**Dry-fog disinfection robot for indoor public spaces**

**Who needs it and why**
- Operators of stations, hospitals and halls disinfect large rooms at night. Staff with hand sprayers work slowly and breathe the mist.
- The operator runs and repairs its own fleet, so its technicians must reach worn parts on site.
- Volume: 300 a year.

**What it does**
- Drives mapped routes by itself and releases dry disinfectant fog all round.
- Carries 16 litres and runs 5 hours on a charge.
- Makes at least 1.5 litres of fog an hour, in droplets under 10 microns.
- Releases the fog at least 1.1 m above the floor.

**Size and mass**
- At most 550 mm across and 1,450 mm high; turns round within a 600 mm circle.
- At most 55 kg without liquid.

**Floors and safety**
- At least 0.7 m/s between rooms.
- Climbs 1:12 ramps when full; crosses 5 mm floor joints.
- Detects people and furniture, and stops before stairs.
- Stands safely on a 10 degree tilt, full or empty.
- Emergency stop to IEC 60204-1.
- Covers near the floor take kicks and trolley knocks.

**Liquid**
- Hydrogen peroxide or hypochlorous acid solution.
- Spills and overfilling must not reach the electrics.
- The level can be read with the power off.

**Charging dock (given)**
- Supplies 29.2 V and 10 A, and has an infrared beacon.
- Two sprung contacts press upward, 68 mm between centres, and meet the robot 31 mm above the floor.

**Upkeep**
- Wearing parts of the fog generator changed within 15 minutes, with hand tools.
- A scuffed bottom cover can be replaced on its own.
- One person can push a dead robot away.

## Design

## What the brief fixes

I allow 47 kg dry, so 63 kg full, or 618 N. On a 1:12 ramp gravity asks 618 × 0.083 = 51 N. Rolling drag at 2% adds 12 N, about 64 N in all.

Fog sets the power. Making 2 L/h takes 34 V × 3 A = 102 W, and the whole robot about 200 W. Five hours then need 1,000 Wh.

The body must be tall and the base narrow, so tank and battery sit low and central.

## Choices that shape the robot

| Question | Chosen | Alternative, and why it loses |
|---|---|---|
| Making fog | Six 1.7 MHz ultrasonic discs, 102 W | Air-blast nozzles: about 30 L/min at 3 bar is 69 W ideal, some 170 W at 40% efficiency, plus a noisy compressor |
| Liquid over the discs | Pumped basin with overflow holes | Discs on the tank floor: the level falls 258 mm over 16 litres, but they need 30 to 45 mm. A floating unit would sink out of reach |
| Driven wheels | On the centre line, with four castors | 120 mm further back: the base, 240 mm in radius, would sweep a 360 mm radius |
| Motors | In the hubs | In-line gearmotors: only 77 mm lies between the battery's tray and the wheel |
| Large covers | Formed ABS | Injection moulding: very large tools for 300 sets a year |

## Grip without lifting a wheel

Six wheels on a rigid base would leave the driven pair hanging in dips. Each hub motor therefore slides 10 mm up and down on two 12 mm guides.

- **Springs:** 1.6 mm wire gives 1.67 N/mm; 23 mm of squeeze gives 38 N each. Four springs and 61 N of wheel units put 214 N on the tyres. Dry grip at 0.7 is 150 N. At full droop it is still 103 N, against the ramp's 64 N.
- **Ramp foot:** with castor pivots 163 mm from the axle, a 4.8 degree kink asks for about 7 mm of droop.
- **Torque:** 64 N / 2 × 0.08 m = 2.6 N·m a wheel. The motor gives 4.7 rated and 12 peak.
- **Axle:** half the full weight on one wheel, 26 mm from the clamp, gives 8 N·m. The section at the flats, taken as a 14 mm tube with a 9 mm bore, sees about 36 MPa.
- **Guides:** 59 N of thrust acts 117 mm below the middle of the bushes. With the wheel's offset load, each ball circuit bears about 150 N, against half the bush's 657 N rating.

## From tank to nozzle

The rotomoulded tank holds 16 litres below the basin. A submerged pump feeds the basin, and two side holes keep 30 mm over the discs. An 80 mm fan blows the fog up a 70 mm stem into four nozzles, 90 degrees apart.

The stem's spigot is also the hatch. Its 96 mm hole uncovers all six discs, 135 mm below the lid's top.

Twelve screws close the lid on soft foam. A hard gasket would not follow a moulded rim. At 17.8 litres the tank overflows into a drip tray, whose spout passes the electrics and ends 45 mm above the floor. A sight tube shows the level without power.

## Frame, covers and materials

A 4 mm steel plate carries battery and running gear. Turned posts hold two aluminium plates above it; four 20 × 20 profiles carry the shells. The formed covers have 3 mm nominal walls and 1.5 degrees of draft, so they leave hollow tools.

| Pieces | Material | Process |
|---|---|---|
| Bottom plate, battery tray, straps | Mild steel | Laser cut, bent where needed |
| Platform, frame and top plates | Aluminium 5052 | Laser cut, tapped |
| Posts, hub shells, hub covers | Aluminium 6061 | Turned |
| Carriers, clamps, upper blocks | Aluminium 6061 | Milled |
| Axles | Steel C45 | Turned, flats milled |
| Uprights | Aluminium 6063 | Sawn profile |
| Shells, door, columns, skirt, deck, ring | ABS | Thermoformed, trimmed |
| Column caps, camera pod | ABS | Injection moulded |
| Tank, basin | HDPE | Rotomoulded |
| Lid, spigots | HDPE | Routed; turned |
| Drip tray | PP | Thermoformed |
| Baffle, pump leg | Stainless 316 | Laser cut, bent |
| Stem, nozzles | PVC | Turned |
| Branch hub, fan duct | PA12 | Powder printed |

A mould for the branch hub would need four slanted side cores, so printing suits 300 a year.

## Seeing, stopping and wiring

A lidar looks through an open slot above the skirt. Three sonar pairs and a depth camera look ahead above its plane, and a fourth pair looks to the rear. The leading drop sensors see the floor 348 mm ahead of the castors. Stopping from 0.8 m/s at 1.2 m/s² takes 267 mm, plus 40 mm in a 50 ms delay.

The stop button cuts pump and atomiser at once and brakes the wheels under control. The fan still hangs on the power switch's rail and would blow out the fog already in the tank, so its feed must move behind the button's first contact. Drive power drops about one second later.

Bought parts include a 25.6 V, 40 Ah lithium iron phosphate pack, two-channel motor driver, navigation computer, atomiser, pump and fan. The pack suits the dock's 29.2 V. Motor leads leave through the hollow axles and loop for the suspension. Two cable trunks climb between the uprights. One 12-pole plug parts all the mist unit's leads. The basin's feed is a straight hose of 8 mm bore.

## Building it and opening it again

Running gear goes onto the bottom plate first, then platform, electronics and frame. Battery, skirt and ring follow, then tray and shells. The tank slides in last from the rear; stem and door close it.

For the discs: eight door screws, one hose clip, lift the stem, four hatch screws. For the pump, open the door, drain the tank, unclamp and pull both pipes, part the plug and free the rear strap's two screws. The tank then lifts 18 mm over the tray's rim and slides out; twelve lid screws open it on the bench.

## Check against the brief

- **Mapped routes, fog all round:** lidar, computer and four nozzles are there for it; to be tested.
- **Volume, 300 a year:** the processes above are chosen for it; assembly hours and suppliers' capacity are still to be worked out.
- **Across and turning circle:** met, 480 mm for both.
- **Height and fog outlet:** met; tips reach 1,291 mm and their centres stand at 1,282 mm.
- **Dry mass:** met on the 47 kg estimate; to be weighed. The larger pack, the brakes, the wider base and any ballast must share the 8 kg left.
- **16 litres:** met.
- **Five hours:** to be tested new, missed aged. 1,024 Wh / 200 W = 5.1 h, but only with a new pack run flat; an aged one will miss it. At 80% health it takes 1,000 / 0.8 = 1,250 Wh, plus the brakes' draw: a larger, heavier pack. The present one fills its bay, so check what room the wider base gives.
- **Fog rate and droplets:** rated 2 L/h; capillary-wave theory gives about 3 microns. Both to be tested at the nozzles.
- **Speed:** met, 0.8 m/s ahead.
- **Ramp:** met on dry floor.
- **5 mm joints:** missed from standstill; rolling, to be tested. From standstill, full, the front castors ask about 165 N, more than the 150 N of grip. The joint must be taken rolling, so after a stop there the controller must back the robot off 100 mm for a run-up, a routine still to be written.
- **People, furniture and stairs:** the stopping distance fits the view ahead; detection to be tested.
- **10 degree tilt:** the estimated centre of mass at 325 mm moves 57 mm, inside the 94 mm side base. But empty, the springs leave only 246 N on the castors: 246 N × 94 mm = 23 N·m, and the leaning body asks as much (400 N × 57 mm). The uphill castors may lift, so not tipping isn't shown; it must be worked out on the springs for the wider base, then tested. Holding still with the power off is missed.
- **Emergency stop:** missed for the fan, which keeps its power; the rest to be tested. Pump and atomiser lose theirs at once, as category 0; the wheels' stop is designed as category 1.
- **Kicks and knocks:** to be tested.
- **Liquids:** to be tested, above all the fog on nylon and foam.
- **Spills:** to be tested. The spout takes about 7 L/min before the tray's 15 mm depth brims, unless it runs full.
- **Level without power:** met from about 3 litres up; below that the window shows nothing. Does the buyer need the rest?
- **Dock:** met, 68 mm apart and 31 mm high, with beacon receivers.
- **15 minute service:** thirteen fasteners for the discs; to be timed. Missed for the pump, which needs the tank drained, out and opened. It must come out with the tank in place, by a way I have yet to find. The fan's change is still to be timed.
- **Bottom cover:** met; two screws from below free each half of the skirt.
- **Pushing a dead robot:** to be tested. With the release button held in, rolling drag is about 12 N on the level; the motors' own drag comes on top.

I accept none of these weak spots; the push stays open until the motors' drag is measured. There is no friction brake: unpowered, the robot creeps down a ramp, so it must park on the level. Each wheel needs a spring-applied brake with a hand release; at the allowed 55 kg dry it must hold 697 N × sin 10° / 2 × 0.08 m = 4.8 N·m. Empty, about 35 N at the stop button lifts the rear castors, the result of a tall body on a small base. A hard press could topple it: castors and skirt must move out towards the allowed 550 mm, and any ballast has to be worked out. The battery comes out downward, so each fleet needs a stand, with a lowering table under the tray so that the pack can't drop; neither is drawn yet. The ring's front half comes out only after columns and tank.

## It can still tip and roll away

The larger pack, the brakes, the wider base with any ballast, the pump's way out and the fan's feed through the stop button are not in the model that follows. All of them hold up its release.

design.py (build123d, millimetres) builds the pieces and their assembly, and ends with product, the parts list, where each made piece names the folder of its shop programs. Its other words: bodies: what moves as one, the first standing still; joins: how the copies of a body hold; joints: a tree, each at 0 in the pose drawn; stops: copies that meet at the end of a range; rolls: how it runs on the floor; springs: their two ends; cables: drawn only; order: each copy with the way it comes from, and how far; show: about six seconds of the product at work; along: threaded on before the wire is fixed; carries: the load of its use; yearly: how many are made in a year; spec: the ratings, loads, sizes and flows of such a product; drives: what moves each axis; tools: tool points with their payload. Part 1 of 4:

FILE: design.py
"""Dry-fog disinfection robot: a round two-wheel base, a 16 litre tank with an ultrasonic atomiser, and four nozzles on top. The front is -y."""
import math
from functools import cache

from build123d import *


# Covers
WALL, DRAFT, COVER_R = 3, 1.5, 6  # formed ABS: wall, draft, edge radius
SKIRT_D, SKIRT_Z0, SKIRT_Z1, SKIRT_R, SKIRT_OPEN_D = 480, 40, 165, 8, 418
DECK_D, DECK_Z, SLOT_TOP = 464, 174, 212
DECK_GAP = 2.6  # the skirt's halves slide out under the deck with their screw heads
HUMP_Y, HUMP_R = -30, 10  # the deck rises behind the lidar
RING_D, RING_Z = 460, 270
RING_OPEN, RING_NOTCH = (283, 310, 20), (300, 150, 6)  # width, length, corner radius
RING_BAY, RING_BAY_Y = (164, 42, 6), 150  # round the drip tray's bay
SONAR_ANGLES, SONAR_ZS, SONAR_HOLE, SONAR_D, SONAR_RIM = (-43, 0, 43), (232, 251), 15, 12, 18
REAR_SONAR_ANGLE, DOCK_EYE_ANGLES, DOCK_EYE_Z = 180, (168, 192), 241  # for backing onto the dock
BODY_W, BODY_TOP, CROWN_R, SHOULDER_R, EDGE_R = 300, 1104, 680, 54, 30
BODY_HALF = 175  # from the seam to the front and to the back
KNEE_Z, KNEE_R, LEAN = 910, 120, 24  # the screen's face leans back from the knee
SEAM = 0.3  # each cover stands this far back from the joint with its neighbour
CROWN_LIP, CROWN_GRIP = (3, 1.5), 0.4  # grommets keep spills out of the crown
RIB_Z, RIB_X, RIB_ROOM = 842, 41, (119, 1048, 20)  # ribs join the shells above the columns: their ends; half width, top and radius of the room inside
LAP_T, LAP_OUT, FLANGE_T = 12, 5, 8  # the front shell's rib laps under the rear shell by LAP_OUT
SEAM_TAPE, SEAM_TAPE_SET, SEAM_STOP_D = (8, 3), 2, 12  # foam between the ribs, squeezed by a third
SEAM_HOLES, ACCESS_D = ((66, 1058), (128, 900)), 10  # x and z; the upper screws are reached through plugged holes, the lower through the door
SCREEN, SCREEN_UP, GLASS_T = (208, 128), 113, 1.5  # its middle lies SCREEN_UP along the slope from the knee
SCREEN_CASE, SCREEN_WINDOW, SCREEN_SEAL, VESA = (192, 112, 18), (194, 114, 4), 2, 75
SCREEN_GASKET_T, CLIP_T = 3, 4
POD_W, POD_TOP_W, POD_WALL = 102, 92, 2.5
POD_TOP, POD_NOSE_Z, POD_BOTTOM, POD_OUT, POD_ROOT = 840, 776, 750, 32, 6
LENS_PITCH, LENS_D = 27, 12
CAMERA, CAMERA_EARS, CAMERA_SEAT, POD_SCREW_X, POD_SCREW_Z, POD_WINDOW = (70, 20, 20), 82, 17, 30, 808, (76, 30, 4)
GRILLE_X, GRILLE_Z, GRILLE_PITCH, GRILLE_HOLE = 76, 702, 5, 1.8
COLUMN_X, COLUMN_HALF, COLUMN_R, COLUMN_TOP = 210, 78, 42, 845
CAP_INSET, CAP_EAVE, CAP_TOP, CAP_SLOPE, CAP_WALL = 6, 871, 897, 23, 2.5
CAP_SCREW_X, CAP_SCREW_Y, CAP_SEAT, CAP_ROUND, GLUE_GAP = 165, 12, 3.5, 1, 0.15
FOOT_T, FOOT_PIN_X, FOOT_PIN_Y = 6, 182, 25
DOOR_Y, DOOR_TOP = 120, 930  # the door is the whole back under the switches, and the tank slides out through it
DOOR_LAP, DOOR_FRAME_T, LINTEL_L, JAMB_L, JAMB_ZS, JAMB_PITCH = 20, 8, 220, 270, (445, 785), 200  # the tank's strap passes between the jambs
VENT, VENT_PITCH, VENT_ROWS, VENT_Z = (56, 7), (68, 14), 5, 755  # air inlet in the door
LEVEL_SLOT, WINDOW, TICK, TICK_LITRES = (12, 240), (30, 256, 2), (0.3, 6, 0.3), range(4, 17, 2)  # the sight tube's window; a tick's width, length and depth
STOP_AT, SWITCH_AT, SOCKET_AT, RELEASE_AT = (0, 1015), (60, 1015), (-60, 1015), (60, 972)  # x and z on the back
STOP_HOLE, SWITCH_D, SOCKET_D, DRAIN_HOLE = 22.3, 19, 20, 28  # standard panel holes

# Outlet
STEM_D, STEM_WALL, STEM_TOP, STEM_HOLE = 70, 3, 1199, 78
BRANCH_HUB_D, BRANCH_HUB_Z, BRANCH_HUB_TOP, BRANCH_DOME_R, BRANCH_BLEND = 75, 1185, 1244, 16, 14
BRANCH_Z, BRANCH_RISE, BRANCH_TURN, NOZZLES = 1207, 23, 35, 4
NOZZLE_ROOT_D, NOZZLE_D, NOZZLE_TIP_D, NOZZLE_ROOT, NOZZLE_WAIST, NOZZLE_REACH = 38, 32, 21, 30, 64, 192  # lengths along the branch, from the stem's axis
NOZZLE_BORE, NOZZLE_PLUG_D, NOZZLE_PLUG_L, BRANCH_BORE, BRANCH_HUB_WALL = 16, 26, 18, 23, 4
FILLER_AT, FILLER_CAP_D, FILLER_CAP_Z, FILLER_CAP_H = (-61, 85), 54, 1107, 6
FILLER_D, FILLER_WALL, FILLER_HOLE, CAP_THREAD, FILLER_PITCH, FILLER_NECK = 50, 4, 56, 44, 2, 14
GRIP_D, GRIP_BAR, GRIP_DEEP, GRIP_R, CAP_GASKET_T, CAP_GASKET_SET = 36, 7, 13, 3.5, 3, 2  # finger wells beside a bar in the cap's top

# Stem and filler pipe are each pushed over an O-ring on a spigot and clamped there by a hose clip
STEM_SEAT, FILLER_SEAT, SEAT_L, SEAT_PLAY = 64.6, 42.6, 32, 0.2  # the bored seats; heights from the tube's foot
MOUTH_L, MOUTH_STEP, LEAD_IN, SLIT, COLLAR_L, COLLAR_PLAY, PLUG_L = 14, 0.7, 20, (1.6, 12), 12, 0.1, 30
RING_CORD, GROOVE_AT, GROOVE_W, GROOVE_DEEP, BAND, STEM_CLIP_TURN = 3, 23, 4, 2.5, (9, 0.7), 20  # ISO 3601 gland

# Running gear
WHEEL_D, WHEEL_W, TRACK, TYRE_R = 160, 45, 360, 7
HUB_D, HUB_BORE, HUB_IN, HUB_OUT, HUB_WALL, HUB_BOSS_D = 136, 120, -18.5, 19.5, 4, 46
COVER_SCREWS, COVER_PCD = 6, 128
BEARING_D, BEARING_BORE, BEARING_W, BEARING_ZS, BEARING_LIP_D = 35, 17, 10, (-19.5, 15.5), 29  # 6003
STATOR_D, STATOR_L, STATOR_SLOTS, STATOR_BORE, STATOR_FLAT, STATOR_SEAT = 107, 22, 27, 22, 10, -3
MAGNETS, MAGNET_BORE, MAGNET_L, HALL_SCREW_R, HALL_BOSS, HALL, HALL_SLOTS = 30, 108, 24, 26.5, 2.5, (1.5, 4, 3), (10, 13, 16)  # sensors 120 electrical degrees apart
AXLE_D, AXLE_AF, AXLE_END, AXLE_BORE, AXLE_COLLAR_D, END_FLOAT = 16, 14, -60, 9, 26, 0.2
LEAD_D, LEAD_HOLE_D, LEAD_HOLE_Z, LEADS_D = 4.4, 5, -6, 7.2
GUIDE_X, GUIDE_Y, GUIDE_D, GUIDE_SOCKET, GUIDE_PILOT, GUIDE_WASHER, TRAVEL = 140, 46, 12, 3, (10, 3.5), (18, 6.4, 1.6), 10
CARRIER, CLAMP, CLAMP_SCREWS, CLAMP_GAP = (28, 120, 58.5), (28, 42, 26), (16, 29), 0.5
BUSH_D, BUSH_L, BUSH_LIP_D, REBOUND_D, REBOUND_T = 21, 57, 18, 24, 3  # LM12LUU ball bush, with two ball circuits in line
UPPER_BLOCK, UPPER_Z = (28, 120, 8), 157
SPRING_Y, SPRING_POCKET, SPRING_FLOOR, SPRING_SEAT, BUFFER_D, BUFFER_FLOOR = 23, 17.5, 20, 2, 20, 30
SPRING_D, SPRING_WIRE, SPRING_COILS, SPRING_FREE = 16, 1.6, 13, 75
CASTOR_X, CASTOR_Y = 110, 163  # as far out as they can swivel inside the skirt
CASTOR_D, CASTOR_W, CASTOR_H, CASTOR_PLATE, CASTOR_T, CASTOR_PITCH = 50, 20, 70, 54, 2, 42
CASTOR_TRAIL, CASTOR_HUB, CASTOR_AXLE, CASTOR_RACE, CASTOR_RACE_H = 16, 25, 6, 36, 8

# Chassis and frame
PLATE_T, SHEET_T = 4, 2
BOTTOM_D, PLATFORM_D, FRAME_D = 470, 448, 430
WHEEL_WELL, CLAMP_WELL = (60, 170, 6), (110, 50, 4)
POST_D, POST_X, POST_Y, SHORT_POST_X, SHORT_POST_Y, POST_THREAD = 16, 112, 90, 135, 105, 15
BATTERY, BATTERY_Z, PAD_T, PAD_SET = (155, 265, 130), 30, 6, 4
TRAY_L, TRAY_FLANGE_X, TRAY_SCREW_X, TRAY_SCREW_Y, STRAP_W = 200, 101, 92, 70, 30
BRACKET_ANGLES, BRACKET_R, BRACKET_LEG, BRACKET_HOLE, BRACKET_W, BRACKET_T = (211, 329, 31, 149), 210, 18, 11, 20, 4
STAY_R, STAY_ANGLE, STAY_D, STAY_H, STAY_SINK = 214, 35, 24, 12, 11.3
LIDAR_Y, LIDAR_D, LIDAR_H, LIDAR_PITCH = -170, 72, 34, 44
DROP_R, DROP_ANGLES, DROP_PITCH, DROP_TILT, DROP_WAYS = 219, (58, -58, 159, -159), 37, 30, ((146, -108), (-146, -108), (0, 180))  # angles from the front
FAR_R, FAR_ANGLES, FAR_TILT, FAR_NOTCH = 194, (17, -17), 55, (30, 7)  # the leading pair sees the floor 348 ahead of the castors; a notch's width, and its start before the sensor
CHARGE_Y, CHARGE_BLOCK, CHARGE_SCREW_X, CONTACT, CONTACT_X, CONTACT_PITCH = 207, (110, 30, 35), 14, (36, 26, 4), 34, 24
CHARGE_RIB, STUD_AF, STUD_L, STUD_THREAD, STUD_BORE, STUD_WAY = (30, 6), 7, 60, 10, 9, 16  # a rib parts the contacts; a brass stud carries each one's terminal above the plate
RING_LUG, LUG_SLEEVE, LOCK_WASHER = (8.5, 4.3, 0.8), (4.9, 7.8, 18.3), (7.6, 4.1, 0.9)  # crimp ring terminal M4: ring; its sleeve's diameter, start and end; DIN 127 M4
SIDE_WAY_X, REAR_WAY, WAY_D, SMALL_WAY_D, TRUNK_X, TOP_WAY_X, TRUNK_SLOT = 96, (115, 140), 26, 16, 136, 112, (16, 76, 7)  # cable ways
TRIM_H, DOWEL_D, DOWEL_L, DOWEL_OUT = 8, 6, 12, 8
BOARD, BOARD_AT, BOARD_PITCH, STANDOFF_L = (84, 110, 1.6), (50, 76), (74, 100), 12
PROFILE, PROFILE_SLOT, PROFILE_LIP, PROFILE_ROOM, PROFILE_DEEP, PROFILE_CORE = 20, 6.2, 1.8, 11, 6.1, 4.2  # 20 x 20 profile, slot 6
UPRIGHT_Y, UPRIGHT_L, SHELL_SCREW_ZS, RING_SCREW_Y = 60, 560, (320, 580, 800), 163
TOP_PLATE, TOP_NOTCH, EAR, EAR_NOTCH, ANTENNA_AT = (286, 200, 14), (92, -50), (356, 44, 6), (24, 12), (-70, -76)  # the notch: half width, front edge
CLEAR = {3: 3.4, 4: 4.5, 5: 5.5, 6: 6.6}  # clearance holes by thread
PITCH = {3: 0.5, 4: 0.7, 5: 0.8, 6: 1}

# Mist unit; the tank takes 16 litres under the basin
TANK, TANK_R, TANK_WALL, TANK_OPEN = (236, 280, 430), 15, 4, (168, 212, 20)
DRIP, DRIP_BAY, DRIP_H, DRIP_R = (248, 292, 21), (160, 170, 10), 18, 6  # the bay under the tank's fittings: width, rear edge, corner radius
SPOUT_AT, SPOUT_D, SPOUT_BORE, SPOUT_Z, SPOUT_WAY = (0, 152), 25, 22, 45, 28
SPILL_UP, SPILL_NIPPLE, SPILL_BORE, SPILL_PIPE, SPILL_SOCKET = 302, 27, 21, (20, 17), (18, 34)  # the tank overflows at 17.8 litres, 46 under the basin's holes
BILL_CUFF, BILL_L, BILL_TIP, BILL_WALL, BILL_GAP = 12, 24, (28, 3), 1.5, 3  # a duckbill over the spout keeps the fog in
SIGHT_X, SIGHT_UPS = -50, (30, 320)  # the sight tube's elbows, under the filler
SIGHT_SEAL = (18, 12.2)  # a flat rubber washer seals each elbow's flange to the tank
TANK_PLAY, TANK_STRAP_Z, DRAIN_X, DRAIN_UP, DRAIN_D, DRAIN_OUT, DIP_GAP = 3, 620, 50, 29, 16, 45, 2
LID, GASKET_T, GASKET_SET, NUT_HOLE = (206, 250, 10), 4, 2.5, 6
NUT_HEAD, SEAL_WASHER, THIN_GASKET_T, THIN_GASKET_SET = (9, 1), (7, 4.5, 1), 2, 1.6
LID_SCREW_X, LID_SCREW_YS, LID_SCREW_END = 93, (31, 92), (46, 115)
BASIN, BASIN_Y, BASIN_R, BASIN_WALL, BASIN_GAP, BASIN_OPEN = (140, 164, 150), -18, 10, 3, 6, (118, 146, 6)  # 80 of room for the fountains
HANGER_D, HANGER_PITCH, HANGER_THREAD, OVERFLOW_D, OVERFLOW_UP = 12, (104, 130), 18, 16, 69
ATOMISER, ATOMISER_PITCH, DISC_D = (100, 66, 30), 80, 20  # under the middle of the hatch
VALVE_AT, BASIN_FLOAT_AT, TANK_FLOAT_AT, GLAND_AT, NIPPLE_D, FLOAT_STEM_D = (20, -76), (-20, -76), (-14, 86), (42, 86), 12, 8
PUMP_AT, PUMP_D, PUMP_H, PUMP_UP, PUMP_PITCH, PUMP_LEG_X, PUMP_LEG_T = (30, 82), 44, 46, 13, 24, 58, 3
PUMP_SCREWS, INLET_UP, INLET_D, INLET_L, STRAINER = ((71, 74), (71, 90)), 16, 14, 10, (20, 44)
LID_PLUG_AT, LID_PLUG, LID_SOCKET_H, LID_PLUG_H, LID_PLUG_IN, LID_SOCKET_PITCH, LID_SOCKET_T = (76, 0), (22, 40, 3), 24, 18, 14, 52, 3  # one plug parts all the mist unit's leads
HOSE_AT, HOSE_BORE, HOSE_D, BARB_ROOT, BARB_L, ELBOW_UP = (16, 82), 8, 12, 10, 16, 25  # the feed enters under the surface, against the atomiser's side
BAFFLE_Y, BAFFLE_W, BAFFLE_H, BAFFLE_SCREW_X, BAFFLE_SCREW_Y = -67, 104, 60, 44, -56
AIR_PORT, AIR_Y, DUCT_FOOT, DUCT_H, DUCT_WALL, DUCT_STOP_D = (70, 20, 6), -83, (118, 40, 4), 44, 2.5, 8
FAN, FAN_H, FAN_PITCH, FAN_BORE, FAN_Y = 80, 25, 71.5, 76, -103  # standard 80 mm fan
SPIGOT_FLANGE, SPIGOT_PILOT, SPIGOT_BORE = (124, 6), (95.6, 5), 52  # the stem's spigot is the hatch over the discs
HATCH_D, HATCH_PCD, HATCH_CORD, HATCH_GROOVE, INSERT_D, INSERT_L = 96, 112, 2, (102, 1.6), 5, 6
FILLER_FLANGE, FILLER_PILOT, FILLER_BORE = (52, 4), (36, 5), 31

# Flanged electrical units: width, length and height; places; screws apart
BASE_UNITS = {  # on the bottom plate
    "Step up converter": ((76, 58, 32), [(42, -170)], 64),
    "Step down converter": ((76, 58, 32), [(-42, -170)], 64),
    "Contactor": ((68, 36, 52), [(-49, 154)], 56),
    "Fuse holder": ((68, 26, 28), [(49, 158)], 56),
    "Charge diode": ((50, 26, 20), [(46, 186), (-46, 186)], 40),  # the dock's and the cord's
    "Atomiser relay": ((50, 30, 24), [(116, 118)], 40),
}
PLATFORM_UNITS = {
    "Motor driver": ((150, 97, 31), [(0, -76)], 138),
    "Computer": ((88, 120, 38), [(-54, 78)], 76),
    "Brake relay": ((50, 30, 24), [(112, -48), (-112, -48)], 40),
    "Sonar module": ((64, 40, 16), [(66, -152)], 54),
}
UNITS, FINNED, SOCKET_PITCH = BASE_UNITS | PLATFORM_UNITS, ("Motor driver", "Computer"), 14
PLUGS = {  # pin 1 of each socket on the controller board
    "24 V in": (20, 47), "24 V out": (6, 47), "stop": (36, 36), "pump": (36, 22), "fan": (36, 8), "valve": (36, -6), "contactor": (36, -20), "atomiser": (36, -34), "brake": (22, -40.5), "run": (10, -41),
    "dock": (-37, -32), "pilot": (-37, -19), "floats": (-37, -8), "charger": (-37, 7), "serial": (-37, 24), **{f"drop {k + 1}": (-27 + 9.6 * k, -49) for k in range(len(FAR_ANGLES + DROP_ANGLES))},
}

# Heights and places that follow from the sizes
AXLE_Z = WHEEL_D / 2
BOTTOM_Z, BOTTOM_TOP = CASTOR_H, CASTOR_H + PLATE_T
PLATFORM_TOP = SLOT_TOP + PLATE_T
BOARD_Z = SLOT_TOP + STANDOFF_L
FRAME_TOP = RING_Z - WALL
FRAME_Z = FRAME_TOP - PLATE_T
TOP_Z = FRAME_TOP + UPRIGHT_L
CARRIER_Z = AXLE_Z + AXLE_AF / 2
UPPER_TOP = UPPER_Z + UPPER_BLOCK[2]
LONG_POST_L, SHORT_POST_L, GUIDE_L = SLOT_TOP - BOTTOM_TOP, FRAME_Z - PLATFORM_TOP, UPPER_Z + GUIDE_SOCKET - BOTTOM_TOP
SPRING_Z = CARRIER_Z + SPRING_FLOOR
SPRING_L = UPPER_Z + SPRING_SEAT - SPRING_Z
TANK_Z = FRAME_TOP + WALL
TANK_TOP = TANK_Z + TANK[2]
LID_Z = TANK_TOP + GASKET_SET
LID_TOP = LID_Z + LID[2]
BASIN_Z = LID_Z - BASIN_GAP - BASIN[2]
HANGER_L = LID_Z - BASIN_Z - BASIN_WALL
STEM_Z, FILLER_Z = LID_TOP + SPIGOT_FLANGE[1], LID_TOP + FILLER_FLANGE[1]
PUMP_Z, ELBOW_Z = TANK_Z + PUMP_UP, BASIN_Z + ELBOW_UP
ELBOW_OUT, HOSE_L = HOSE_AT[1] - BASIN_Y - BASIN[1] / 2, ELBOW_Z - BARB_ROOT - PUMP_Z - PUMP_H
SPILL_Z, BILL_Z = TANK_Z + SPILL_UP, TANK_Z + BILL_GAP + BILL_L
SPILL_L = SPILL_Z - SPILL_SOCKET[0] - BILL_Z
SIGHT_Z, SIGHT_L = TANK_Z + sum(SIGHT_UPS) / 2, SIGHT_UPS[1] - SIGHT_UPS[0] - 2 * BARB_ROOT
LITRE = 1e6 / ((TANK[0] - 2 * TANK_WALL) * (TANK[1] - 2 * TANK_WALL))  # the level's rise
STEM_L, FILLER_L = STEM_TOP - STEM_Z, FILLER_CAP_Z - CAP_GASKET_SET - FILLER_Z
UP, DOWN, FRONT, BACK, RIGHT, LEFT = (0, 0, 1), (0, 0, -1), (0, -1, 0), (0, 1, 0), (1, 0, 0), (-1, 0, 0)
SIDES, CORNERS, CUT = (1, -1), ((1, 1), (-1, 1), (-1, -1), (1, -1)), Mode.SUBTRACT
LOW = (Align.CENTER, Align.CENTER, Align.MIN)


def tan(degrees):
    return math.tan(math.radians(degrees))


def polar(r, degrees):
    return r * math.cos(math.radians(degrees)), r * math.sin(math.radians(degrees))


def four(x, y, about=(0, 0)):
    return [(about[0] + sx * x, about[1] + sy * y) for sx, sy in CORNERS]


def pair(x, y):
    return [(x, y), (-x, y)]


def on(point, way=UP):
    """The place at a point whose z axis points that way."""
    return Plane(point, x_dir=(0, 1, 0) if way[0] else (1, 0, 0), z_dir=way).location


def level(points, z, way=UP):
    return [on((x, y, z), way) for x, y in points]


def flat(place):
    return place.position.X, place.position.Y


def unit_screws(units):
    return [(x + side * apart / 2, y) for _, places, apart in units.values() for x, y in places for side in SIDES]


def unit_places(name):
    return level(UNITS[name][1], BOTTOM_TOP if name in BASE_UNITS else PLATFORM_TOP)


def on_back(x, z):
    return on((x, BODY_HALF, z), BACK)


def on_tank(x, up):
    """A place on the tank's rear wall, in the tank's own frame."""
    return on((x, TANK[1] / 2, up), BACK)


def in_seam(front, t):
    """The right and the left place of a flat rib that lies along the seam, with its front face at that y."""
    return [Pos(0, front + t / 2) * half * on((0, t / 2, 0), FRONT) for half in HALVES]


def on_ring(angle, z):
    """A place on the sonar ring's wall, so many degrees from the front."""
    return Rot(0, 0, angle) * on((0, -RING_D / 2 + (z - SLOT_TOP) * tan(DRAFT), z), FRONT) * Rot(-DRAFT, 0, 0)


def on_crown(x, y):
    """A place on the crown, square to it, whose axis crosses the middle of the wall at x, y."""
    normal = Vector(x / CROWN_R, math.copysign(tan(DRAFT), y), 1)
    middle = (x, y, BODY_TOP - WALL / 2 - x ** 2 / (2 * CROWN_R) - abs(y) * tan(DRAFT))
    return Plane(middle, z_dir=normal).location * Pos(0, 0, WALL / 2)


# Frames of the sub-assemblies
FRONT_FACE = Plane((0, -BODY_HALF, 0), x_dir=RIGHT, z_dir=FRONT).location  # x across, y up, z out
SCREEN_FACE = FRONT_FACE * Pos(0, KNEE_Z) * Rot(-LEAN, 0, 0) * Pos(0, SCREEN_UP)
POD_CHIN = POD_OUT - POD_ROOT, POD_NOSE_Z - POD_BOTTOM
CAMERA_FACE = FRONT_FACE * Pos(0, POD_BOTTOM + POD_CHIN[1] / 2, POD_ROOT + POD_CHIN[0] / 2) * Rot(math.degrees(math.atan2(*POD_CHIN)), 0, 0)
JAMBS = [Pos(side * BODY_W / 2, 0) * Rot(0, 0, side * DRAFT) * on((0, DOOR_Y, z), (side, 0, 0)) for side in SIDES for z in JAMB_ZS]  # x toward the door, z out
HALVES = [Rot(0, 0, 0), Rot(0, 0, 180)]  # right, left
HUBS = [half * Plane((TRACK / 2, 0, AXLE_Z), x_dir=UP, z_dir=RIGHT).location for half in HALVES]  # z outboard, x up
SLIDES = [half * Pos(GUIDE_X, 0, 0) for half in HALVES]
GUIDES = [slide * Pos(0, side * GUIDE_Y) for slide in SLIDES for side in SIDES]
CASTORS = [Pos(x, y, BOTTOM_Z) * Rot(0, 0, -90) for x, y in four(CASTOR_X, CASTOR_Y)]
BRACKETS = [Rot(0, 0, angle) * Pos(BRACKET_R, 0, BOTTOM_TOP) for angle in BRACKET_ANGLES]
SIDE_WALLS = [Pos(sx * BODY_W / 2, 0) * Rot(0, 0, sx * sy * DRAFT) * Pos(0, sy * UPRIGHT_Y) * Rot(0, 0, 90 - 90 * sx) for sx, sy in CORNERS]  # x out
UPRIGHTS = [wall * Pos(-WALL - PROFILE / 2, 0) for wall in SIDE_WALLS]  # they follow the shells' draft
STRAP_FACES = [upright * on((0, sx * sy * PROFILE / 2, TANK_STRAP_Z), (0, sx * sy, 0)) for upright, (sx, sy) in zip(UPRIGHTS, CORNERS)]
SHELL_FACES = [wall * on((0, 0, z), RIGHT) for wall in SIDE_WALLS for z in SHELL_SCREW_ZS]
SONARS = [on_ring(angle, z) for angle in (*SONAR_ANGLES, REAR_SONAR_ANGLE) for z in SONAR_ZS]
DOCK_EYES = [on_ring(angle, DOCK_EYE_Z) for angle in DOCK_EYE_ANGLES]
RING_HEADS = SONARS + DOCK_EYES
DROPS = [Rot(0, 0, angle) * Pos(0, -DROP_R, BOTTOM_Z) for angle in DROP_ANGLES]  # -y out
FARS = [Rot(0, 0, angle) * Pos(0, -FAR_R) for angle in FAR_ANGLES]
STEM_CROWN, FILLER_CROWN = Pos(0, 0, BODY_TOP - STEM_HOLE / 2 * tan(DRAFT)), on_crown(*FILLER_AT)
BRANCHES = [Rot(0, 0, 360 / NOZZLES * k) * Rot(0, 90 - BRANCH_RISE, 0) for k in range(NOZZLES)]
OUTLET = Pos(0, 0, BRANCH_Z) * Rot(0, 0, BRANCH_TURN)
PANEL = {name: on_back(*at) for name, at in dict(stop=STOP_AT, switch=SWITCH_AT, socket=SOCKET_AT, release=RELEASE_AT).items()}
ACCESS = [on_back(x, z) for x, z in pair(*SEAM_HOLES[0])]
DRAIN_PORT, SPILL_PORT = on_tank(DRAIN_X, DRAIN_UP), on_tank(SPOUT_AT[0], SPILL_UP)
SIGHT_PORTS = [on_tank(SIGHT_X, up) * Rot(0, 0, turn) for up, turn in zip(SIGHT_UPS, (180, 0))]  # the barbs face each other

# Hole patterns that two pieces share
CASTOR_HOLES = [p for about in four(CASTOR_X, CASTOR_Y) for p in four(CASTOR_PITCH / 2, CASTOR_PITCH / 2, about)]
TRAY_HOLES, STRAP_HOLES = four(TRAY_SCREW_X, TRAY_SCREW_Y), pair(TRAY_SCREW_X, 0)
POST_HOLES, TIE_HOLES, SHORT_POST_HOLES = four(POST_X, POST_Y), pair(GUIDE_X, 0), four(SHORT_POST_X, SHORT_POST_Y)
GUIDE_HOLES, UPRIGHT_HOLES = [flat(g) for g in GUIDES], [flat(u) for u in UPRIGHTS]
SPRING_AT = [flat(slide * Pos(0, side * SPRING_Y)) for slide in SLIDES for side in SIDES]
DOWEL_HOLES = [flat(upright * Pos(0, -sx * sy * DOWEL_OUT)) for upright, (sx, sy) in zip(UPRIGHTS, CORNERS)]  # each stands in a slot of its upright
BRACKET_HOLES = [polar(BRACKET_R - BRACKET_HOLE, angle) for angle in BRACKET_ANGLES]
SKIRT_HOLES = [polar(BRACKET_R + BRACKET_HOLE, angle) for angle in BRACKET_ANGLES]
BASE_UNIT_HOLES, PLATFORM_UNIT_HOLES = unit_screws(BASE_UNITS), unit_screws(PLATFORM_UNITS)
DROP_HOLES = [flat(drop * Pos(side * DROP_PITCH / 2, 0)) for drop in DROPS for side in SIDES]
FAR_HOLES = [flat(far * Pos(side * DROP_PITCH / 2, 0)) for far in FARS for side in SIDES]
CHARGE_HOLES, STUD_HOLES = pair(CHARGE_SCREW_X, CHARGE_Y), pair(CONTACT_X, CHARGE_Y)
CONTACT_HOLES = [(x + side * CONTACT_PITCH / 2, y) for x, y in pair(CONTACT_X, 0) for side in SIDES]
DECK_HOLES, LIDAR_HOLES = pair(175, 60) + pair(104, 192), four(LIDAR_PITCH / 2, LIDAR_PITCH / 2, (0, LIDAR_Y))
STAY_HOLES, WAY_HOLES = four(*polar(STAY_R, 90 - STAY_ANGLE)), pair(SIDE_WAY_X, 0) + pair(*REAR_WAY)
BOARD_HOLES = four(BOARD_PITCH[0] / 2, BOARD_PITCH[1] / 2, BOARD_AT)
RING_HOLES = four(FOOT_PIN_X, FOOT_PIN_Y) + [(0, -RING_SCREW_Y)]
CAP_HOLES = four(CAP_SCREW_X, CAP_SCREW_Y)
LID_HOLES = [p for y in LID_SCREW_YS for p in four(LID_SCREW_X, y)] + four(*LID_SCREW_END)
HANGER_HOLES = four(HANGER_PITCH[0] / 2, HANGER_PITCH[1] / 2, (0, BASIN_Y))
ATOMISER_HOLES, BAFFLE_HOLES = pair(ATOMISER_PITCH / 2, 0), pair(BAFFLE_SCREW_X, BAFFLE_SCREW_Y)
HATCH_HOLES = four(*polar(HATCH_PCD / 2, 45))
PUMP_HOLES = [(PUMP_AT[0] + side * PUMP_PITCH / 2, PUMP_AT[1]) for side in SIDES]
FAN_HOLES = four(FAN_PITCH / 2, FAN_PITCH / 2, (0, FAN_Y))
LID_SOCKET_HOLES = [(LID_PLUG_AT[0], LID_PLUG_AT[1] + side * LID_SOCKET_PITCH / 2) for side in SIDES]
JAMB_HOLES = [(DOOR_LAP / 2, side * JAMB_PITCH / 2) for side in SIDES]
VENTS = [(side * VENT_PITCH[0] / 2, VENT_Z + VENT_PITCH[1] * (row - (VENT_ROWS - 1) / 2)) for side in SIDES for row in range(VENT_ROWS)]
COVER_HOLES = [polar(COVER_PCD / 2, 360 / COVER_SCREWS * k) for k in range(COVER_SCREWS)]
CLAMP_HOLES = four(CLAMP_SCREWS[0] / 2, CLAMP_SCREWS[1] / 2)
GRILLE_HOLES = [(x + GRILLE_PITCH * (k - (count - 1) / 2), GRILLE_Z + GRILLE_PITCH * (row - 1.5)) for x in (GRILLE_X, -GRILLE_X) for row, count in enumerate((5, 7, 7, 5)) for k in range(count)]


# Features, used inside BuildPart
def disc(d, z0, z1, mode=Mode.ADD):
    with Locations((0, 0, z0)):
        Cylinder(d / 2, z1 - z0, align=LOW, mode=mode)


def discs(points, d, z0, z1, mode=Mode.ADD, frame=Location()):
    with Locations(*(frame * Pos(x, y, z0) for x, y in points)):
        Cylinder(d / 2, z1 - z0, align=LOW, mode=mode)


def holes(points, d, z0, z1, frame=Location()):
    discs(points, d, z0, z1, CUT, frame)


def slab(outline, z0, z1, mode=Mode.ADD, at=(0, 0), frame=Location()):
    """A rectangle (width, length, corner radius) from z0 to z1."""
    with BuildSketch() as sketch:
        RectangleRounded(*outline) if outline[2] else Rectangle(*outline[:2])
    extrude(frame * Pos(*at, z0) * sketch.sketch, amount=z1 - z0, mode=mode)


def section(profile):
    """A half section (r, z), to be revolved about z."""
    with BuildSketch() as sketch:
        Polygon(*profile, align=None)
    return Plane.XZ * sketch.sketch


def bent(line, t=SHEET_T):
    """The section of a sheet whose middle follows the line, bent to an inside radius of one thickness."""
    points = [Vector(*p) for p in line]
    ways = [(b - a).normalized() for a, b in zip(points, points[1:])]
    normals = [Vector(-w.Y, w.X) for w in ways]
    mitres = [normals[0], *((m + n) / (1 + m.dot(n)) for m, n in zip(normals, normals[1:])), normals[-1]]
    left, right = ([p + m * side * t / 2 for p, m in zip(points, mitres)] for side in SIDES)
    with BuildSketch() as sketch:
        Polygon(*(tuple(p)[:2] for p in right + left[::-1]), align=None)
        for k in range(1, len(points) - 1):
            inner, outer = (left, right) if ways[k - 1].cross(ways[k]).Z > 0 else (right, left)
            fillet(sketch.vertices().sort_by_distance(inner[k])[0], t)
            fillet(sketch.vertices().sort_by_distance(outer[k])[0], 2 * t)
    return sketch.sketch


def mirrored(half):
    return [(-x, y) for x, y in half[::-1]] + half


# ---- Covers. A body function gives the outside, or with `off` the room inside; it runs RUN_OUT past the trimmed edge.
RUN_OUT = 20


@cache
def drum(d, z0, z1, radius, off=0):
    with BuildPart() as body:
        with BuildSketch(Plane.XZ) as half:
            Polygon((0, z0 - RUN_OUT), (d / 2 - off + RUN_OUT * tan(DRAFT), z0 - RUN_OUT), (d / 2 - off - (z1 - off - z0) * tan(DRAFT), z1 - off), (0, z1 - off), align=None)
            fillet(half.vertices().group_by(Axis.Y)[-1].sort_by(Axis.X)[-1], radius - off)
        revolve(axis=Axis.Z)
    return body.part


def skirt_body(off=0):
    return drum(SKIRT_D, SKIRT_Z0, SKIRT_Z1, SKIRT_R, off)


def ring_body(off=0):
    return drum(RING_D, SLOT_TOP, RING_Z, COVER_R, off)


@cache
def deck_body(off=0):
    low, far = SKIRT_Z1 - RUN_OUT, DECK_D
    with BuildPart() as body:
        with Locations((0, 0, low)):
            Cone(DECK_D / 2 - off + RUN_OUT * tan(DRAFT), DECK_D / 2 - off - (RING_Z - SKIRT_Z1) * tan(DRAFT), RING_Z - low, align=LOW, rotation=(0, 0, 90))
        with BuildSketch(Plane.YZ) as side:
            foot, brow = (HUMP_Y + off, DECK_Z - off), (HUMP_Y + off + (SLOT_TOP - DECK_Z) * tan(2 * DRAFT), SLOT_TOP - off)
            Polygon((-far, 0), (far, 0), (far, brow[1]), brow, foot, (-far, foot[1]), align=None)
            fillet(side.vertices().sort_by_distance(foot)[0], HUMP_R + off)
            fillet(side.vertices().sort_by_distance(brow)[0], HUMP_R - off)
        extrude(amount=far, both=True, mode=Mode.INTERSECT)
        rim = body.faces().filter_by(GeomType.CONE).edges().filter_by(lambda e: e.bounding_box().min.Z > SKIRT_Z1)
        fillet(rim, COVER_R - off)
    return body.part


def shell_view(off=0):
    """The body's outline in the seam."""
    with BuildSketch() as view:
        with Locations((0, BODY_TOP - CROWN_R)):
            Circle(CROWN_R - off)
        with Locations((0, RING_Z - RUN_OUT)):
            Rectangle(BODY_W - 2 * off, BODY_TOP, align=(Align.CENTER, Align.MIN), mode=Mode.INTERSECT)
        fillet(view.vertices().sort_by(Axis.Y)[-2:], SHOULDER_R - off)
    return view.sketch


@cache
def shell_body(sloped, off=0):
    """One half of the body, in front of the seam."""
    face, knee, high = off - BODY_HALF, KNEE_Z - off * tan(LEAN / 2), BODY_TOP + RUN_OUT
    with BuildPart() as body:
        extrude(Plane.XZ.offset(-RUN_OUT) * shell_view(off), amount=BODY_HALF + 2 * RUN_OUT)
        walls = body.faces().filter_by(Axis.Y, reverse=True).filter_by(lambda f: f.center().Z > RING_Z)
        draft(walls, Plane.XZ, DRAFT)
        with BuildSketch(Plane.YZ) as side:
            front = [(face + (high - knee) * tan(LEAN), high), (face, knee)] if sloped else [(face, high)]
            Polygon((face, 0), (2 * RUN_OUT, 0), (2 * RUN_OUT, high), *front, align=None)
            if sloped:
                fillet(side.vertices().sort_by_distance((face, knee))[0], KNEE_R - off)
        extrude(amount=BODY_W, both=True, mode=Mode.INTERSECT)
        rim = body.edges().filter_by(lambda e: e.bounding_box().max.Y < -EDGE_R and (abs(e.center().X) > 1 or e.center().Z > BODY_TOP - EDGE_R))
        fillet(rim, EDGE_R - off)
    return body.part


def column_plan(inset=0, root=BODY_W / 2 - RUN_OUT):
    with BuildSketch() as plan:
        near, far = (COLUMN_HALF - inset - (x - BODY_W / 2) * tan(DRAFT) for x in (root, COLUMN_X - inset))
        Polygon((root, -near), (COLUMN_X - inset, -far), (COLUMN_X - inset, far), (root, near), align=None)
        fillet(plan.vertices().group_by(Axis.X)[-1], max(COLUMN_R - inset, EDGE_R / 2))
    return plan.sketch


@cache
def column_body(off=0):
    with BuildPart() as body:
        extrude(Pos(0, 0, RING_Z - 2 * RUN_OUT) * column_plan(off), amount=COLUMN_TOP - RING_Z + 4 * RUN_OUT)
    return body.part


def make_skirt():  # one of two halves, which part at the sides
    with BuildPart() as skirt:
        add(skirt_body())
        add(skirt_body(WALL), mode=CUT)
        split(bisect_by=Plane.XY.offset(SKIRT_Z0))
        split(bisect_by=Plane.XZ.offset(SEAM))
        disc(SKIRT_OPEN_D, SKIRT_Z0, DECK_Z, CUT)
        holes(SKIRT_HOLES[:2], CLEAR[4], SKIRT_Z1 - 2 * WALL, DECK_Z)
    return skirt.part


DECK_BORES = [(POST_HOLES + TIE_HOLES, POST_D + 2), (SHORT_POST_HOLES[:2], 13), (DECK_HOLES, CLEAR[4]), (WAY_HOLES, WAY_D), ([SPOUT_AT], SPOUT_WAY),
              ([(x, y) for x, y in PLATFORM_UNIT_HOLES if y > HUMP_Y], 6)]


def make_deck():
    with BuildPart() as deck:
        add(deck_body())
        add(deck_body(WALL), mode=CUT)
        split(bisect_by=Plane.XY.offset(SKIRT_Z1 + DECK_GAP))
        for points, d in DECK_BORES:  # posts, screws and cables
            holes(points, d, SKIRT_Z1, RING_Z)
    return deck.part


def ring_half(keep):
    """The ring parts at the sides, and each half slides out from under the shells."""
    with BuildPart() as ring:
        add(ring_body())
        add(ring_body(WALL), mode=CUT)
        split(bisect_by=Plane.XY.offset(SLOT_TOP))
        slab(RING_OPEN, FRAME_Z, RING_Z + 1, CUT)
        slab(RING_NOTCH, FRAME_Z, RING_Z + 1, CUT)
        slab(RING_BAY, FRAME_Z, RING_Z + 1, CUT, (0, RING_BAY_Y))
        holes(RING_HOLES, CLEAR[4], FRAME_Z, RING_Z + 1)
        with Locations(*RING_HEADS):
            Cylinder(SONAR_HOLE / 2, 4 * WALL, mode=CUT)
        split(bisect_by=Plane.XZ.offset(SEAM if keep == Keep.TOP else -SEAM), keep=keep)
    return ring.part


def make_sonar_ring():
    return ring_half(Keep.TOP)


def make_rear_ring():
    return ring_half(Keep.BOTTOM)


def shell_blank(sloped):
    """A half shell as trimmed, with what both halves share: notches for the stem and the top plate's ears, and screw holes."""
    with BuildPart() as shell:
        add(shell_body(sloped))
        add(shell_body(sloped, WALL), mode=CUT)
        split(bisect_by=Plane.XY.offset(RING_Z + SEAM))
        split(bisect_by=Plane.XZ.offset(SEAM))
        disc(STEM_HOLE, BODY_TOP - EDGE_R, BODY_TOP + 1, CUT)
        with Locations((0, 0, TOP_Z + PLATE_T / 2)):
            Box(2 * BODY_W, 2 * EAR_NOTCH[0], EAR_NOTCH[1], mode=CUT)
        with Locations(*SHELL_FACES):  # behind the columns
            Cylinder(CLEAR[5] / 2, 4 * WALL, mode=CUT)
    return shell.part


def make_front_shell():
    with BuildPart() as shell:
        add(shell_blank(True))
        slab(SCREEN_WINDOW, -2 * WALL, WALL, CUT, frame=SCREEN_FACE)
        slab(POD_WINDOW, -2 * WALL, WALL, CUT, (0, POD_NOSE_Z), FRONT_FACE)
        holes(pair(POD_SCREW_X, POD_SCREW_Z), CLEAR[3], -2 * WALL, WALL, FRONT_FACE)
        holes(GRILLE_HOLES, GRILLE_HOLE, -2 * WALL, WALL, FRONT_FACE)
    return shell.part


PANEL_HOLES = dict(stop=STOP_HOLE, switch=SWITCH_D + 0.2, socket=SOCKET_D + 0.2, release=STOP_HOLE)


def make_rear_shell():
    with BuildPart() as shell:
        add(shell_blank(False).rotate(Axis.Z, 180))
        with Locations((0, DOOR_Y - SEAM, DOOR_TOP + SEAM)):
            Box(2 * BODY_W, BODY_HALF, DOOR_TOP, align=(Align.CENTER, Align.MIN, Align.MAX), mode=CUT)
        for name, d in PANEL_HOLES.items():
            holes([(0, 0)], d, -2 * WALL, WALL, PANEL[name])
        with Locations(*ACCESS):
            Cylinder(ACCESS_D / 2, 4 * WALL, mode=CUT)
        holes([(0, 0)], FILLER_HOLE, -2 * WALL, WALL, FILLER_CROWN)
    return shell.part


def seam_arch(reach, t):
    """From the stem down to behind the column's cap, inside the shell's wall as far as `reach` from the seam."""
    with BuildPart() as arch:
        extrude(shell_view(WALL + GLUE_GAP + reach * tan(DRAFT)), amount=t)
        with Locations((RIB_X, RIB_Z)):
            Box(BODY_W, BODY_TOP, t, align=Align.MIN, mode=Mode.INTERSECT)
    return arch.part


def seam_rib(reach, t, hole):
    half_width, top, radius = RIB_ROOM
    with BuildPart() as rib:
        add(seam_arch(reach, t))
        slab((2 * half_width, 2 * top, radius), 0, t, CUT)
        holes(SEAM_HOLES, hole, 0, t)
    return rib.part


FLANGE_Y = LAP_OUT + SEAM_TAPE_SET


def make_seam_lap():  # glued into the front shell; the rear shell slides over it, so that the two stay flush
    return seam_rib(LAP_T - LAP_OUT, LAP_T, INSERT_D)


def make_seam_flange():  # glued into the rear shell
    return seam_rib(FLANGE_Y + FLANGE_T, FLANGE_T, CLEAR[4])


def make_seam_tape():  # along the flange's outer edge
    with BuildPart() as tape:
        add(seam_arch(FLANGE_Y + FLANGE_T, SEAM_TAPE[1]))
        extrude(shell_view(WALL + GLUE_GAP + (FLANGE_Y + FLANGE_T) * tan(DRAFT) + SEAM_TAPE[0]), amount=SEAM_TAPE[1], mode=CUT)
    return tape.part


def make_crown_grommet(hole, tube):  # seals round a tube, and lets it follow the tank
    with BuildPart() as grommet:
        disc(hole + 2 * CROWN_LIP[0], 0, CROWN_LIP[1])
        fillet(grommet.edges().group_by(Axis.Z)[-1], 1)
        disc(hole + 2 * CROWN_GRIP, -WALL - CROWN_LIP[1], 0)
        disc(tube - 2 * CROWN_GRIP, -2 * WALL, WALL, CUT)
    return grommet.part


@cache
def door_body(off=0):
    with BuildPart() as body:
        with BuildSketch(Plane.XY.offset(RING_Z - 2 * RUN_OUT)) as plan:
            Polygon(*mirrored([(BODY_W / 2 - off - y * tan(DRAFT), y) for y in (DOOR_Y - RUN_OUT, BODY_HALF - off)]), align=None)
            fillet(plan.vertices().group_by(Axis.Y)[-1], EDGE_R - off)
        extrude(amount=DOOR_TOP - RING_Z + 4 * RUN_OUT)
    return body.part


def door_openings():
    """Vents, the sight tube's slot and the drain's hole, by x and z."""
    with BuildSketch() as openings:
        with Locations(*VENTS):
            SlotOverall(*VENT)
        with Locations((SIGHT_X, SIGHT_Z)):
            SlotOverall(*LEVEL_SLOT[::-1], rotation=90)
        with Locations((DRAIN_X, TANK_Z + DRAIN_UP)):
            Circle(DRAIN_HOLE / 2)
    return openings.sketch


def make_door():
    with BuildPart() as door:
        add(door_body())
        add(door_body(WALL), mode=CUT)
        with Locations((0, DOOR_Y + SEAM, RING_Z + SEAM)):
            Box(BODY_W, BODY_HALF, DOOR_TOP - RING_Z - 2 * SEAM, align=(Align.CENTER, Align.MIN, Align.MIN), mode=Mode.INTERSECT)
        extrude(Plane.XZ.offset(-BODY_HALF) * door_openings(), amount=2 * WALL, mode=CUT)
        for jamb in JAMBS:
            holes(JAMB_HOLES, CLEAR[4], -2 * WALL, WALL, jamb)
    return door.part


def make_door_frame():  # the lintel: half of it is glued behind the shell's edge, and the door shuts on the other half
    with BuildPart() as frame:
        slab((LINTEL_L, 2 * DOOR_LAP, BLOCK_R), 0, DOOR_FRAME_T)
    return frame.part


def make_door_jamb():
    with BuildPart() as jamb:
        slab((2 * DOOR_LAP, JAMB_L, BLOCK_R), 0, DOOR_FRAME_T)
        holes(JAMB_HOLES, INSERT_D, 0, DOOR_FRAME_T)
    return jamb.part


TICKS = [(TANK_Z + TANK_WALL + litres * LITRE - SIGHT_Z, TICK[1] * (2 if litres == TICK_LITRES[-1] else 1)) for litres in TICK_LITRES]  # height and length; the long one is full


def window_blank():
    with BuildPart() as blank:
        slab((*WINDOW[:2], BLOCK_R), 0, WINDOW[2])
    return blank.part


def make_level_window():
    with BuildPart() as window:
        add(window_blank())
        for height, length in TICKS:
            slab((length, TICK[0], 0), WINDOW[2] - TICK[2], WINDOW[2], CUT, (0, height))
    return window.part


def make_column():
    with BuildPart() as column:
        add(column_body())
        add(column_body(WALL), mode=CUT)
        with Locations((BODY_W / 2 - 1.5, 0, RING_Z + SEAM)):
            Box(COLUMN_X, BODY_W, COLUMN_TOP - RING_Z - SEAM, align=(Align.MIN, Align.CENTER, Align.MIN), mode=Mode.INTERSECT)
    return column.part

def make_column_foot():  # drops over the heads of two ring screws
    with BuildPart() as foot:
        extrude(column_plan(WALL + GLUE_GAP, BODY_W / 2 + 2), amount=FOOT_T)
        holes(RING_HOLES[0:4:3], 7.4, 0, FOOT_T)
    return foot.part


CAP_Z, CAP_WELLS = TOP_Z + PLATE_T, CAP_HOLES[0:4:3]


def storeys(*levels):
    """Lofts the column's plan from each (z, inset) to the next."""
    for low, high in zip(levels, levels[1:]):
        if high[0] > low[0]:
            loft([Pos(0, 0, z) * column_plan(inset) for z, inset in (low, high)], ruled=True)


@cache
def cap_body():
    with BuildPart() as body:
        storeys((CAP_Z, WALL + GLUE_GAP), (COLUMN_TOP, WALL + 2 * GLUE_GAP), (COLUMN_TOP, CAP_INSET - 0.4), (CAP_EAVE, CAP_INSET + 0.3), (CAP_TOP, CAP_INSET + CAP_SLOPE))
        split(bisect_by=Plane((BODY_W / 2 + SEAM, 0, CAP_Z), z_dir=(1, 0, -tan(1))))
        with Locations(*level(CAP_WELLS, CAP_Z + CAP_SEAT)):  # screw wells
            Cone(4.25, 5, CAP_TOP - CAP_Z, align=LOW, mode=CUT)
        holes(CAP_WELLS, CLEAR[4], CAP_Z, CAP_TOP)
    return body.part


@cache
def cap_room():
    step, inset = COLUMN_TOP - CAP_WALL, CAP_INSET + CAP_WALL
    with BuildPart() as room:
        storeys((CAP_Z, WALL + CAP_WALL), (step, WALL + CAP_WALL + 0.2), (step, inset - 0.4), (CAP_EAVE - 1, inset + 0.3), (CAP_TOP - CAP_WALL, inset + CAP_SLOPE - 1))
        with Locations(*level(CAP_WELLS, CAP_Z)):
            Cone(6, 6.8, CAP_TOP - CAP_Z, align=LOW, mode=CUT)
        ledge, ceiling = room.faces().filter_by(Axis.Z).sort_by(Axis.Z)[1:]
        spigot = room.faces().filter_by(lambda f: f.center().Z < step - 1).edges()
        corners = ceiling.edges() + ledge.edges().filter_by(lambda e: e in spigot)
        fillet(corners.filter_by(lambda e: e.center().X > BODY_W / 2 - RUN_OUT + 1), CAP_ROUND)
    return room.part


def make_column_cap():
    with BuildPart() as cap:
        add(cap_body())
        add(cap_room(), mode=CUT)
    return cap.part


@cache
def pod_body(off=0):
    face = -BODY_HALF
    with BuildPart() as body:
        with BuildSketch(Plane.XZ.offset(BODY_HALF - RUN_OUT)):
            Polygon(*mirrored([(POD_TOP_W / 2 - off, POD_TOP + 2), (POD_W / 2 - off, POD_NOSE_Z), (POD_W / 2 - off, POD_BOTTOM - 2)]), align=None)
        extrude(amount=POD_OUT + 2 * RUN_OUT, dir=FRONT)
        draft(body.faces().filter_by(lambda f: abs(f.normal_at().X) > 0.9), Plane.XZ.offset(BODY_HALF), DRAFT)
        with BuildSketch(Plane.YZ):
            Polygon((face + POD_ROOT, POD_TOP + 0.5), (face - POD_ROOT / 2, POD_TOP), (face - POD_OUT, POD_NOSE_Z), (face - POD_ROOT, POD_BOTTOM), (face + POD_ROOT, POD_BOTTOM - 0.5), align=None)
            if off:
                offset(amount=-off, kind=Kind.INTERSECTION)
        extrude(amount=POD_W, both=True, mode=Mode.INTERSECT)
        fillet(body.edges().filter_by(lambda e: e.bounding_box().min.Y < face), 1 if off else 1.5)
        split(bisect_by=Plane.XZ.offset(BODY_HALF))
    return body.part


LENSES, CAMERA_HOLES = [(k * LENS_PITCH, 0) for k in (-1, 0, 1)], pair(CAMERA_EARS / 2, POD_NOSE_Z + 1)
POD_BOSSES, BOSS_ROOT_R = ((pair(POD_SCREW_X, POD_SCREW_Z), 0, 13), (CAMERA_HOLES, CAMERA_SEAT, 10)), 0.7  # places, seat and hole depth of the screw bosses


@cache
def pod_room():
    with BuildPart() as room:
        add(pod_body(POD_WALL))
        for points, seat, _ in POD_BOSSES:
            with Locations(*(FRONT_FACE * Pos(x, z, seat) for x, z in points)):
                Cone(3, 3.4, POD_OUT, align=LOW, mode=CUT)
        fillet(room.faces().filter_by(GeomType.CONE).edges().filter_by(lambda e: e.geom_type in (GeomType.ELLIPSE, GeomType.BSPLINE)), BOSS_ROOT_R)
        for points, seat, depth in POD_BOSSES:
            with Locations(*(FRONT_FACE * Pos(x, z, seat) for x, z in points)):
                Cone(1.25, 1.1, depth, align=LOW)
    return room.part


def make_pod():
    with BuildPart() as pod:
        add(pod_body())
        add(pod_room().solids(), mode=CUT)
        holes(LENSES, LENS_D, -POD_WALL - 1, 1, CAMERA_FACE)
    return pod.part


def seat_profile(seat):
    """The inside of a tube's foot: a mouth that clears the O-ring, the lead-in, and the seat."""
    r = seat / 2
    return [(r + MOUTH_STEP, 0), (r + MOUTH_STEP, MOUTH_L), (r, MOUTH_L + MOUTH_STEP / tan(LEAD_IN)), (r, SEAT_L)]


def plug_profile(seat, z):
    """The outside of a plug for that seat, from its root at z: the collar under the clip, the O-ring's groove and a lead-in."""
    collar, plug, groove = seat / 2 + MOUTH_STEP - COLLAR_PLAY, seat / 2 - SEAT_PLAY, seat / 2 - GROOVE_DEEP
    low, high = GROOVE_AT - GROOVE_W / 2, GROOVE_AT + GROOVE_W / 2
    return [(r, z + h) for r, h in ((collar, 0), (collar, COLLAR_L - 1), (plug, COLLAR_L), (plug, low), (groove, low), (groove, high), (plug, high), (plug, PLUG_L - 2), (plug - 1, PLUG_L))]


def push_on_tube(d, wall, seat, length):
    with BuildPart() as tube:
        revolve(section([*seat_profile(seat), (d / 2 - wall, SEAT_L + 1), (d / 2 - wall, length), (d / 2, length), (d / 2, 0)]), Axis.Z)
        slab((SLIT[0], 2 * d, 0), 0, SLIT[1], CUT)  # the clip draws this slit shut
    return tube.part


def make_stem():
    return push_on_tube(STEM_D, STEM_WALL, STEM_SEAT, STEM_L)


HUB_SKIRT, HUB_CROWN, SOCKET_TOP = BRANCH_HUB_Z - BRANCH_Z, BRANCH_HUB_TOP - BRANCH_Z, STEM_TOP - BRANCH_Z
NOZZLE_FOOT = NOZZLE_WAIST - NOZZLE_PLUG_L


def branch_dome(off=0):
    r, crown = BRANCH_HUB_D / 2 - off, HUB_CROWN - off
    with BuildSketch() as half:
        Polygon((0, HUB_SKIRT), (r, HUB_SKIRT), (r, crown), (0, crown), align=None)
        fillet(half.vertices().sort_by_distance((r, crown))[0], BRANCH_DOME_R - off)
    return Plane.XZ.rotated((0, 0, 45)) * half.sketch


def make_branch_hub():  # the four branches flow out of a low crown and leave a saddle between them; stem and nozzles are set in with epoxy
    socket = STEM_D / 2 + GLUE_GAP
    with BuildPart() as hub:
        revolve(branch_dome(), Axis.Z)
        with Locations(*BRANCHES), Locations((0, 0, NOZZLE_ROOT)):
            Cone(NOZZLE_ROOT_D / 2, NOZZLE_D / 2, NOZZLE_WAIST - NOZZLE_ROOT, align=LOW)
        fillet(hub.edges().filter_by(GeomType.BSPLINE), BRANCH_BLEND)
        revolve(branch_dome(BRANCH_HUB_WALL), Axis.Z, mode=CUT)
        revolve(section([(0, HUB_SKIRT), (socket + 0.5, HUB_SKIRT), (socket, HUB_SKIRT + 0.5), (socket, SOCKET_TOP), (0, SOCKET_TOP)]), Axis.Z, mode=CUT)
        for branch in BRANCHES:  # the nozzles' sockets
            holes([(0, 0)], BRANCH_BORE, 0, NOZZLE_WAIST, branch)
            holes([(0, 0)], NOZZLE_PLUG_D + 2 * GLUE_GAP, NOZZLE_FOOT - 0.3, NOZZLE_WAIST + 1, branch)
    return hub.part


NOZZLE_PROFILE = [(NOZZLE_PLUG_D / 2 - 1, NOZZLE_FOOT), (NOZZLE_PLUG_D / 2, NOZZLE_FOOT + 1), (NOZZLE_PLUG_D / 2, NOZZLE_WAIST),
                  (NOZZLE_D / 2, NOZZLE_WAIST), (NOZZLE_TIP_D / 2, NOZZLE_REACH - 0.5), (NOZZLE_TIP_D / 2 - 0.5, NOZZLE_REACH)]


def make_nozzle():
    with BuildPart() as nozzle:
        revolve(section([(NOZZLE_BORE / 2, NOZZLE_FOOT), *NOZZLE_PROFILE, (NOZZLE_BORE / 2, NOZZLE_REACH)]), Axis.Z)
    return nozzle.part


def threaded_end(d, length):
    """An outside thread under a shoulder at z = 0: lead-in, thread and relief."""
    root = d / 2 - 0.7 * FILLER_PITCH
    return [(root, -length), (d / 2, 0.7 * FILLER_PITCH - length), (d / 2, -2 * FILLER_PITCH), (root, -2 * FILLER_PITCH), (root, 0)]


FILLER_CAP_PROFILE = [*threaded_end(CAP_THREAD, FILLER_NECK), (FILLER_CAP_D / 2 - 0.5, 0), (FILLER_CAP_D / 2, 0.5), (FILLER_CAP_D / 2, FILLER_CAP_H - 2), (FILLER_CAP_D / 2 - 5, FILLER_CAP_H)]


def grip_wells():
    with BuildSketch() as wells:
        Circle(GRIP_D / 2)
        Rectangle(2 * GRIP_D, GRIP_BAR, mode=CUT)
        fillet(wells.vertices().filter_by(lambda v: abs(v.Y) > 1), GRIP_R)
    return wells.sketch


def make_filler_cap():
    with BuildPart() as cap:
        revolve(section([(0, -FILLER_NECK), *FILLER_CAP_PROFILE, (0, FILLER_CAP_H)]), Axis.Z)
        extrude(Pos(0, 0, FILLER_CAP_H) * grip_wells(), amount=GRIP_DEEP, dir=DOWN, mode=CUT)
    return cap.part


def make_cap_gasket():  # closed-cell EPDM; it sits in the thread's relief
    return make_tube(FILLER_D, CAP_THREAD - 1.4 * FILLER_PITCH - 0.6, CAP_GASKET_T)


def make_screen():
    with BuildPart() as screen:
        slab((*SCREEN, 3), SCREEN_SEAL, SCREEN_SEAL + GLASS_T)
        slab((*SCREEN_CASE[:2], 4), -SCREEN_CASE[2], SCREEN_SEAL)
        holes(four(VESA / 2, VESA / 2), 4, -SCREEN_CASE[2], 8 - SCREEN_CASE[2])  # VESA 75
    return screen.part


def make_sonar_collar():
    with BuildPart() as collar:
        disc(SONAR_RIM, 0, 1.5)
        fillet(collar.edges().group_by(Axis.Z)[-1], 1)
        disc(SONAR_HOLE + 0.5, -WALL - 3, 0)
        disc(SONAR_D - 0.4, -WALL - 3, 1.5, CUT)
    return collar.part


def make_sonar():
    with BuildPart() as sonar:
        disc(SONAR_D, -14, 1)
        chamfer(sonar.edges().filter_by(GeomType.CIRCLE), 0.5)
    return sonar.part


def make_camera():
    with BuildPart() as camera:
        slab((*CAMERA[:2], 4), -POD_WALL - 1 - CAMERA[2], -POD_WALL - 1)
        ears = CAMERA_FACE.inverse() * FRONT_FACE
        slab((CAMERA_EARS + 7, 7, 3), CAMERA_SEAT - 2, CAMERA_SEAT, at=(0, CAMERA_HOLES[0][1]), frame=ears)
        holes(CAMERA_HOLES, 3.2, CAMERA_SEAT - 2, CAMERA_SEAT, ears)
        discs(LENSES, LENS_D - 1, -POD_WALL - 1, -0.5)
    return camera.part


SCREEN_CLIP_LINE = mirrored([(SCREEN_WINDOW[0] / 2 + 6, -SCREEN_CASE[2] - CLIP_T / 2), (SCREEN_WINDOW[0] / 2 + 6, -WALL)])


def make_screen_clip():  # draws the glass onto its gasket from behind
    with BuildPart() as clip:
        extrude(Plane.XZ * bent(SCREEN_CLIP_LINE, CLIP_T), amount=VESA / 2 + 8, both=True)
        holes(four(VESA / 2, VESA / 2), CLEAR[4], -2 * SCREEN_CASE[2], -WALL)
        slab((110, 50, 8), -2 * SCREEN_CASE[2], -WALL, CUT)
    return clip.part


def make_screen_gasket():
    with BuildPart() as gasket:
        slab((SCREEN[0] - 1, SCREEN[1] - 1, 3), 0, SCREEN_GASKET_T)
        slab(SCREEN_WINDOW, 0, SCREEN_GASKET_T, CUT)
    return gasket.part


# ---- Hub motor, about its own z axis
HUB_FLOOR, BEARING_TOP = HUB_OUT - HUB_WALL, BEARING_ZS[1] + BEARING_W
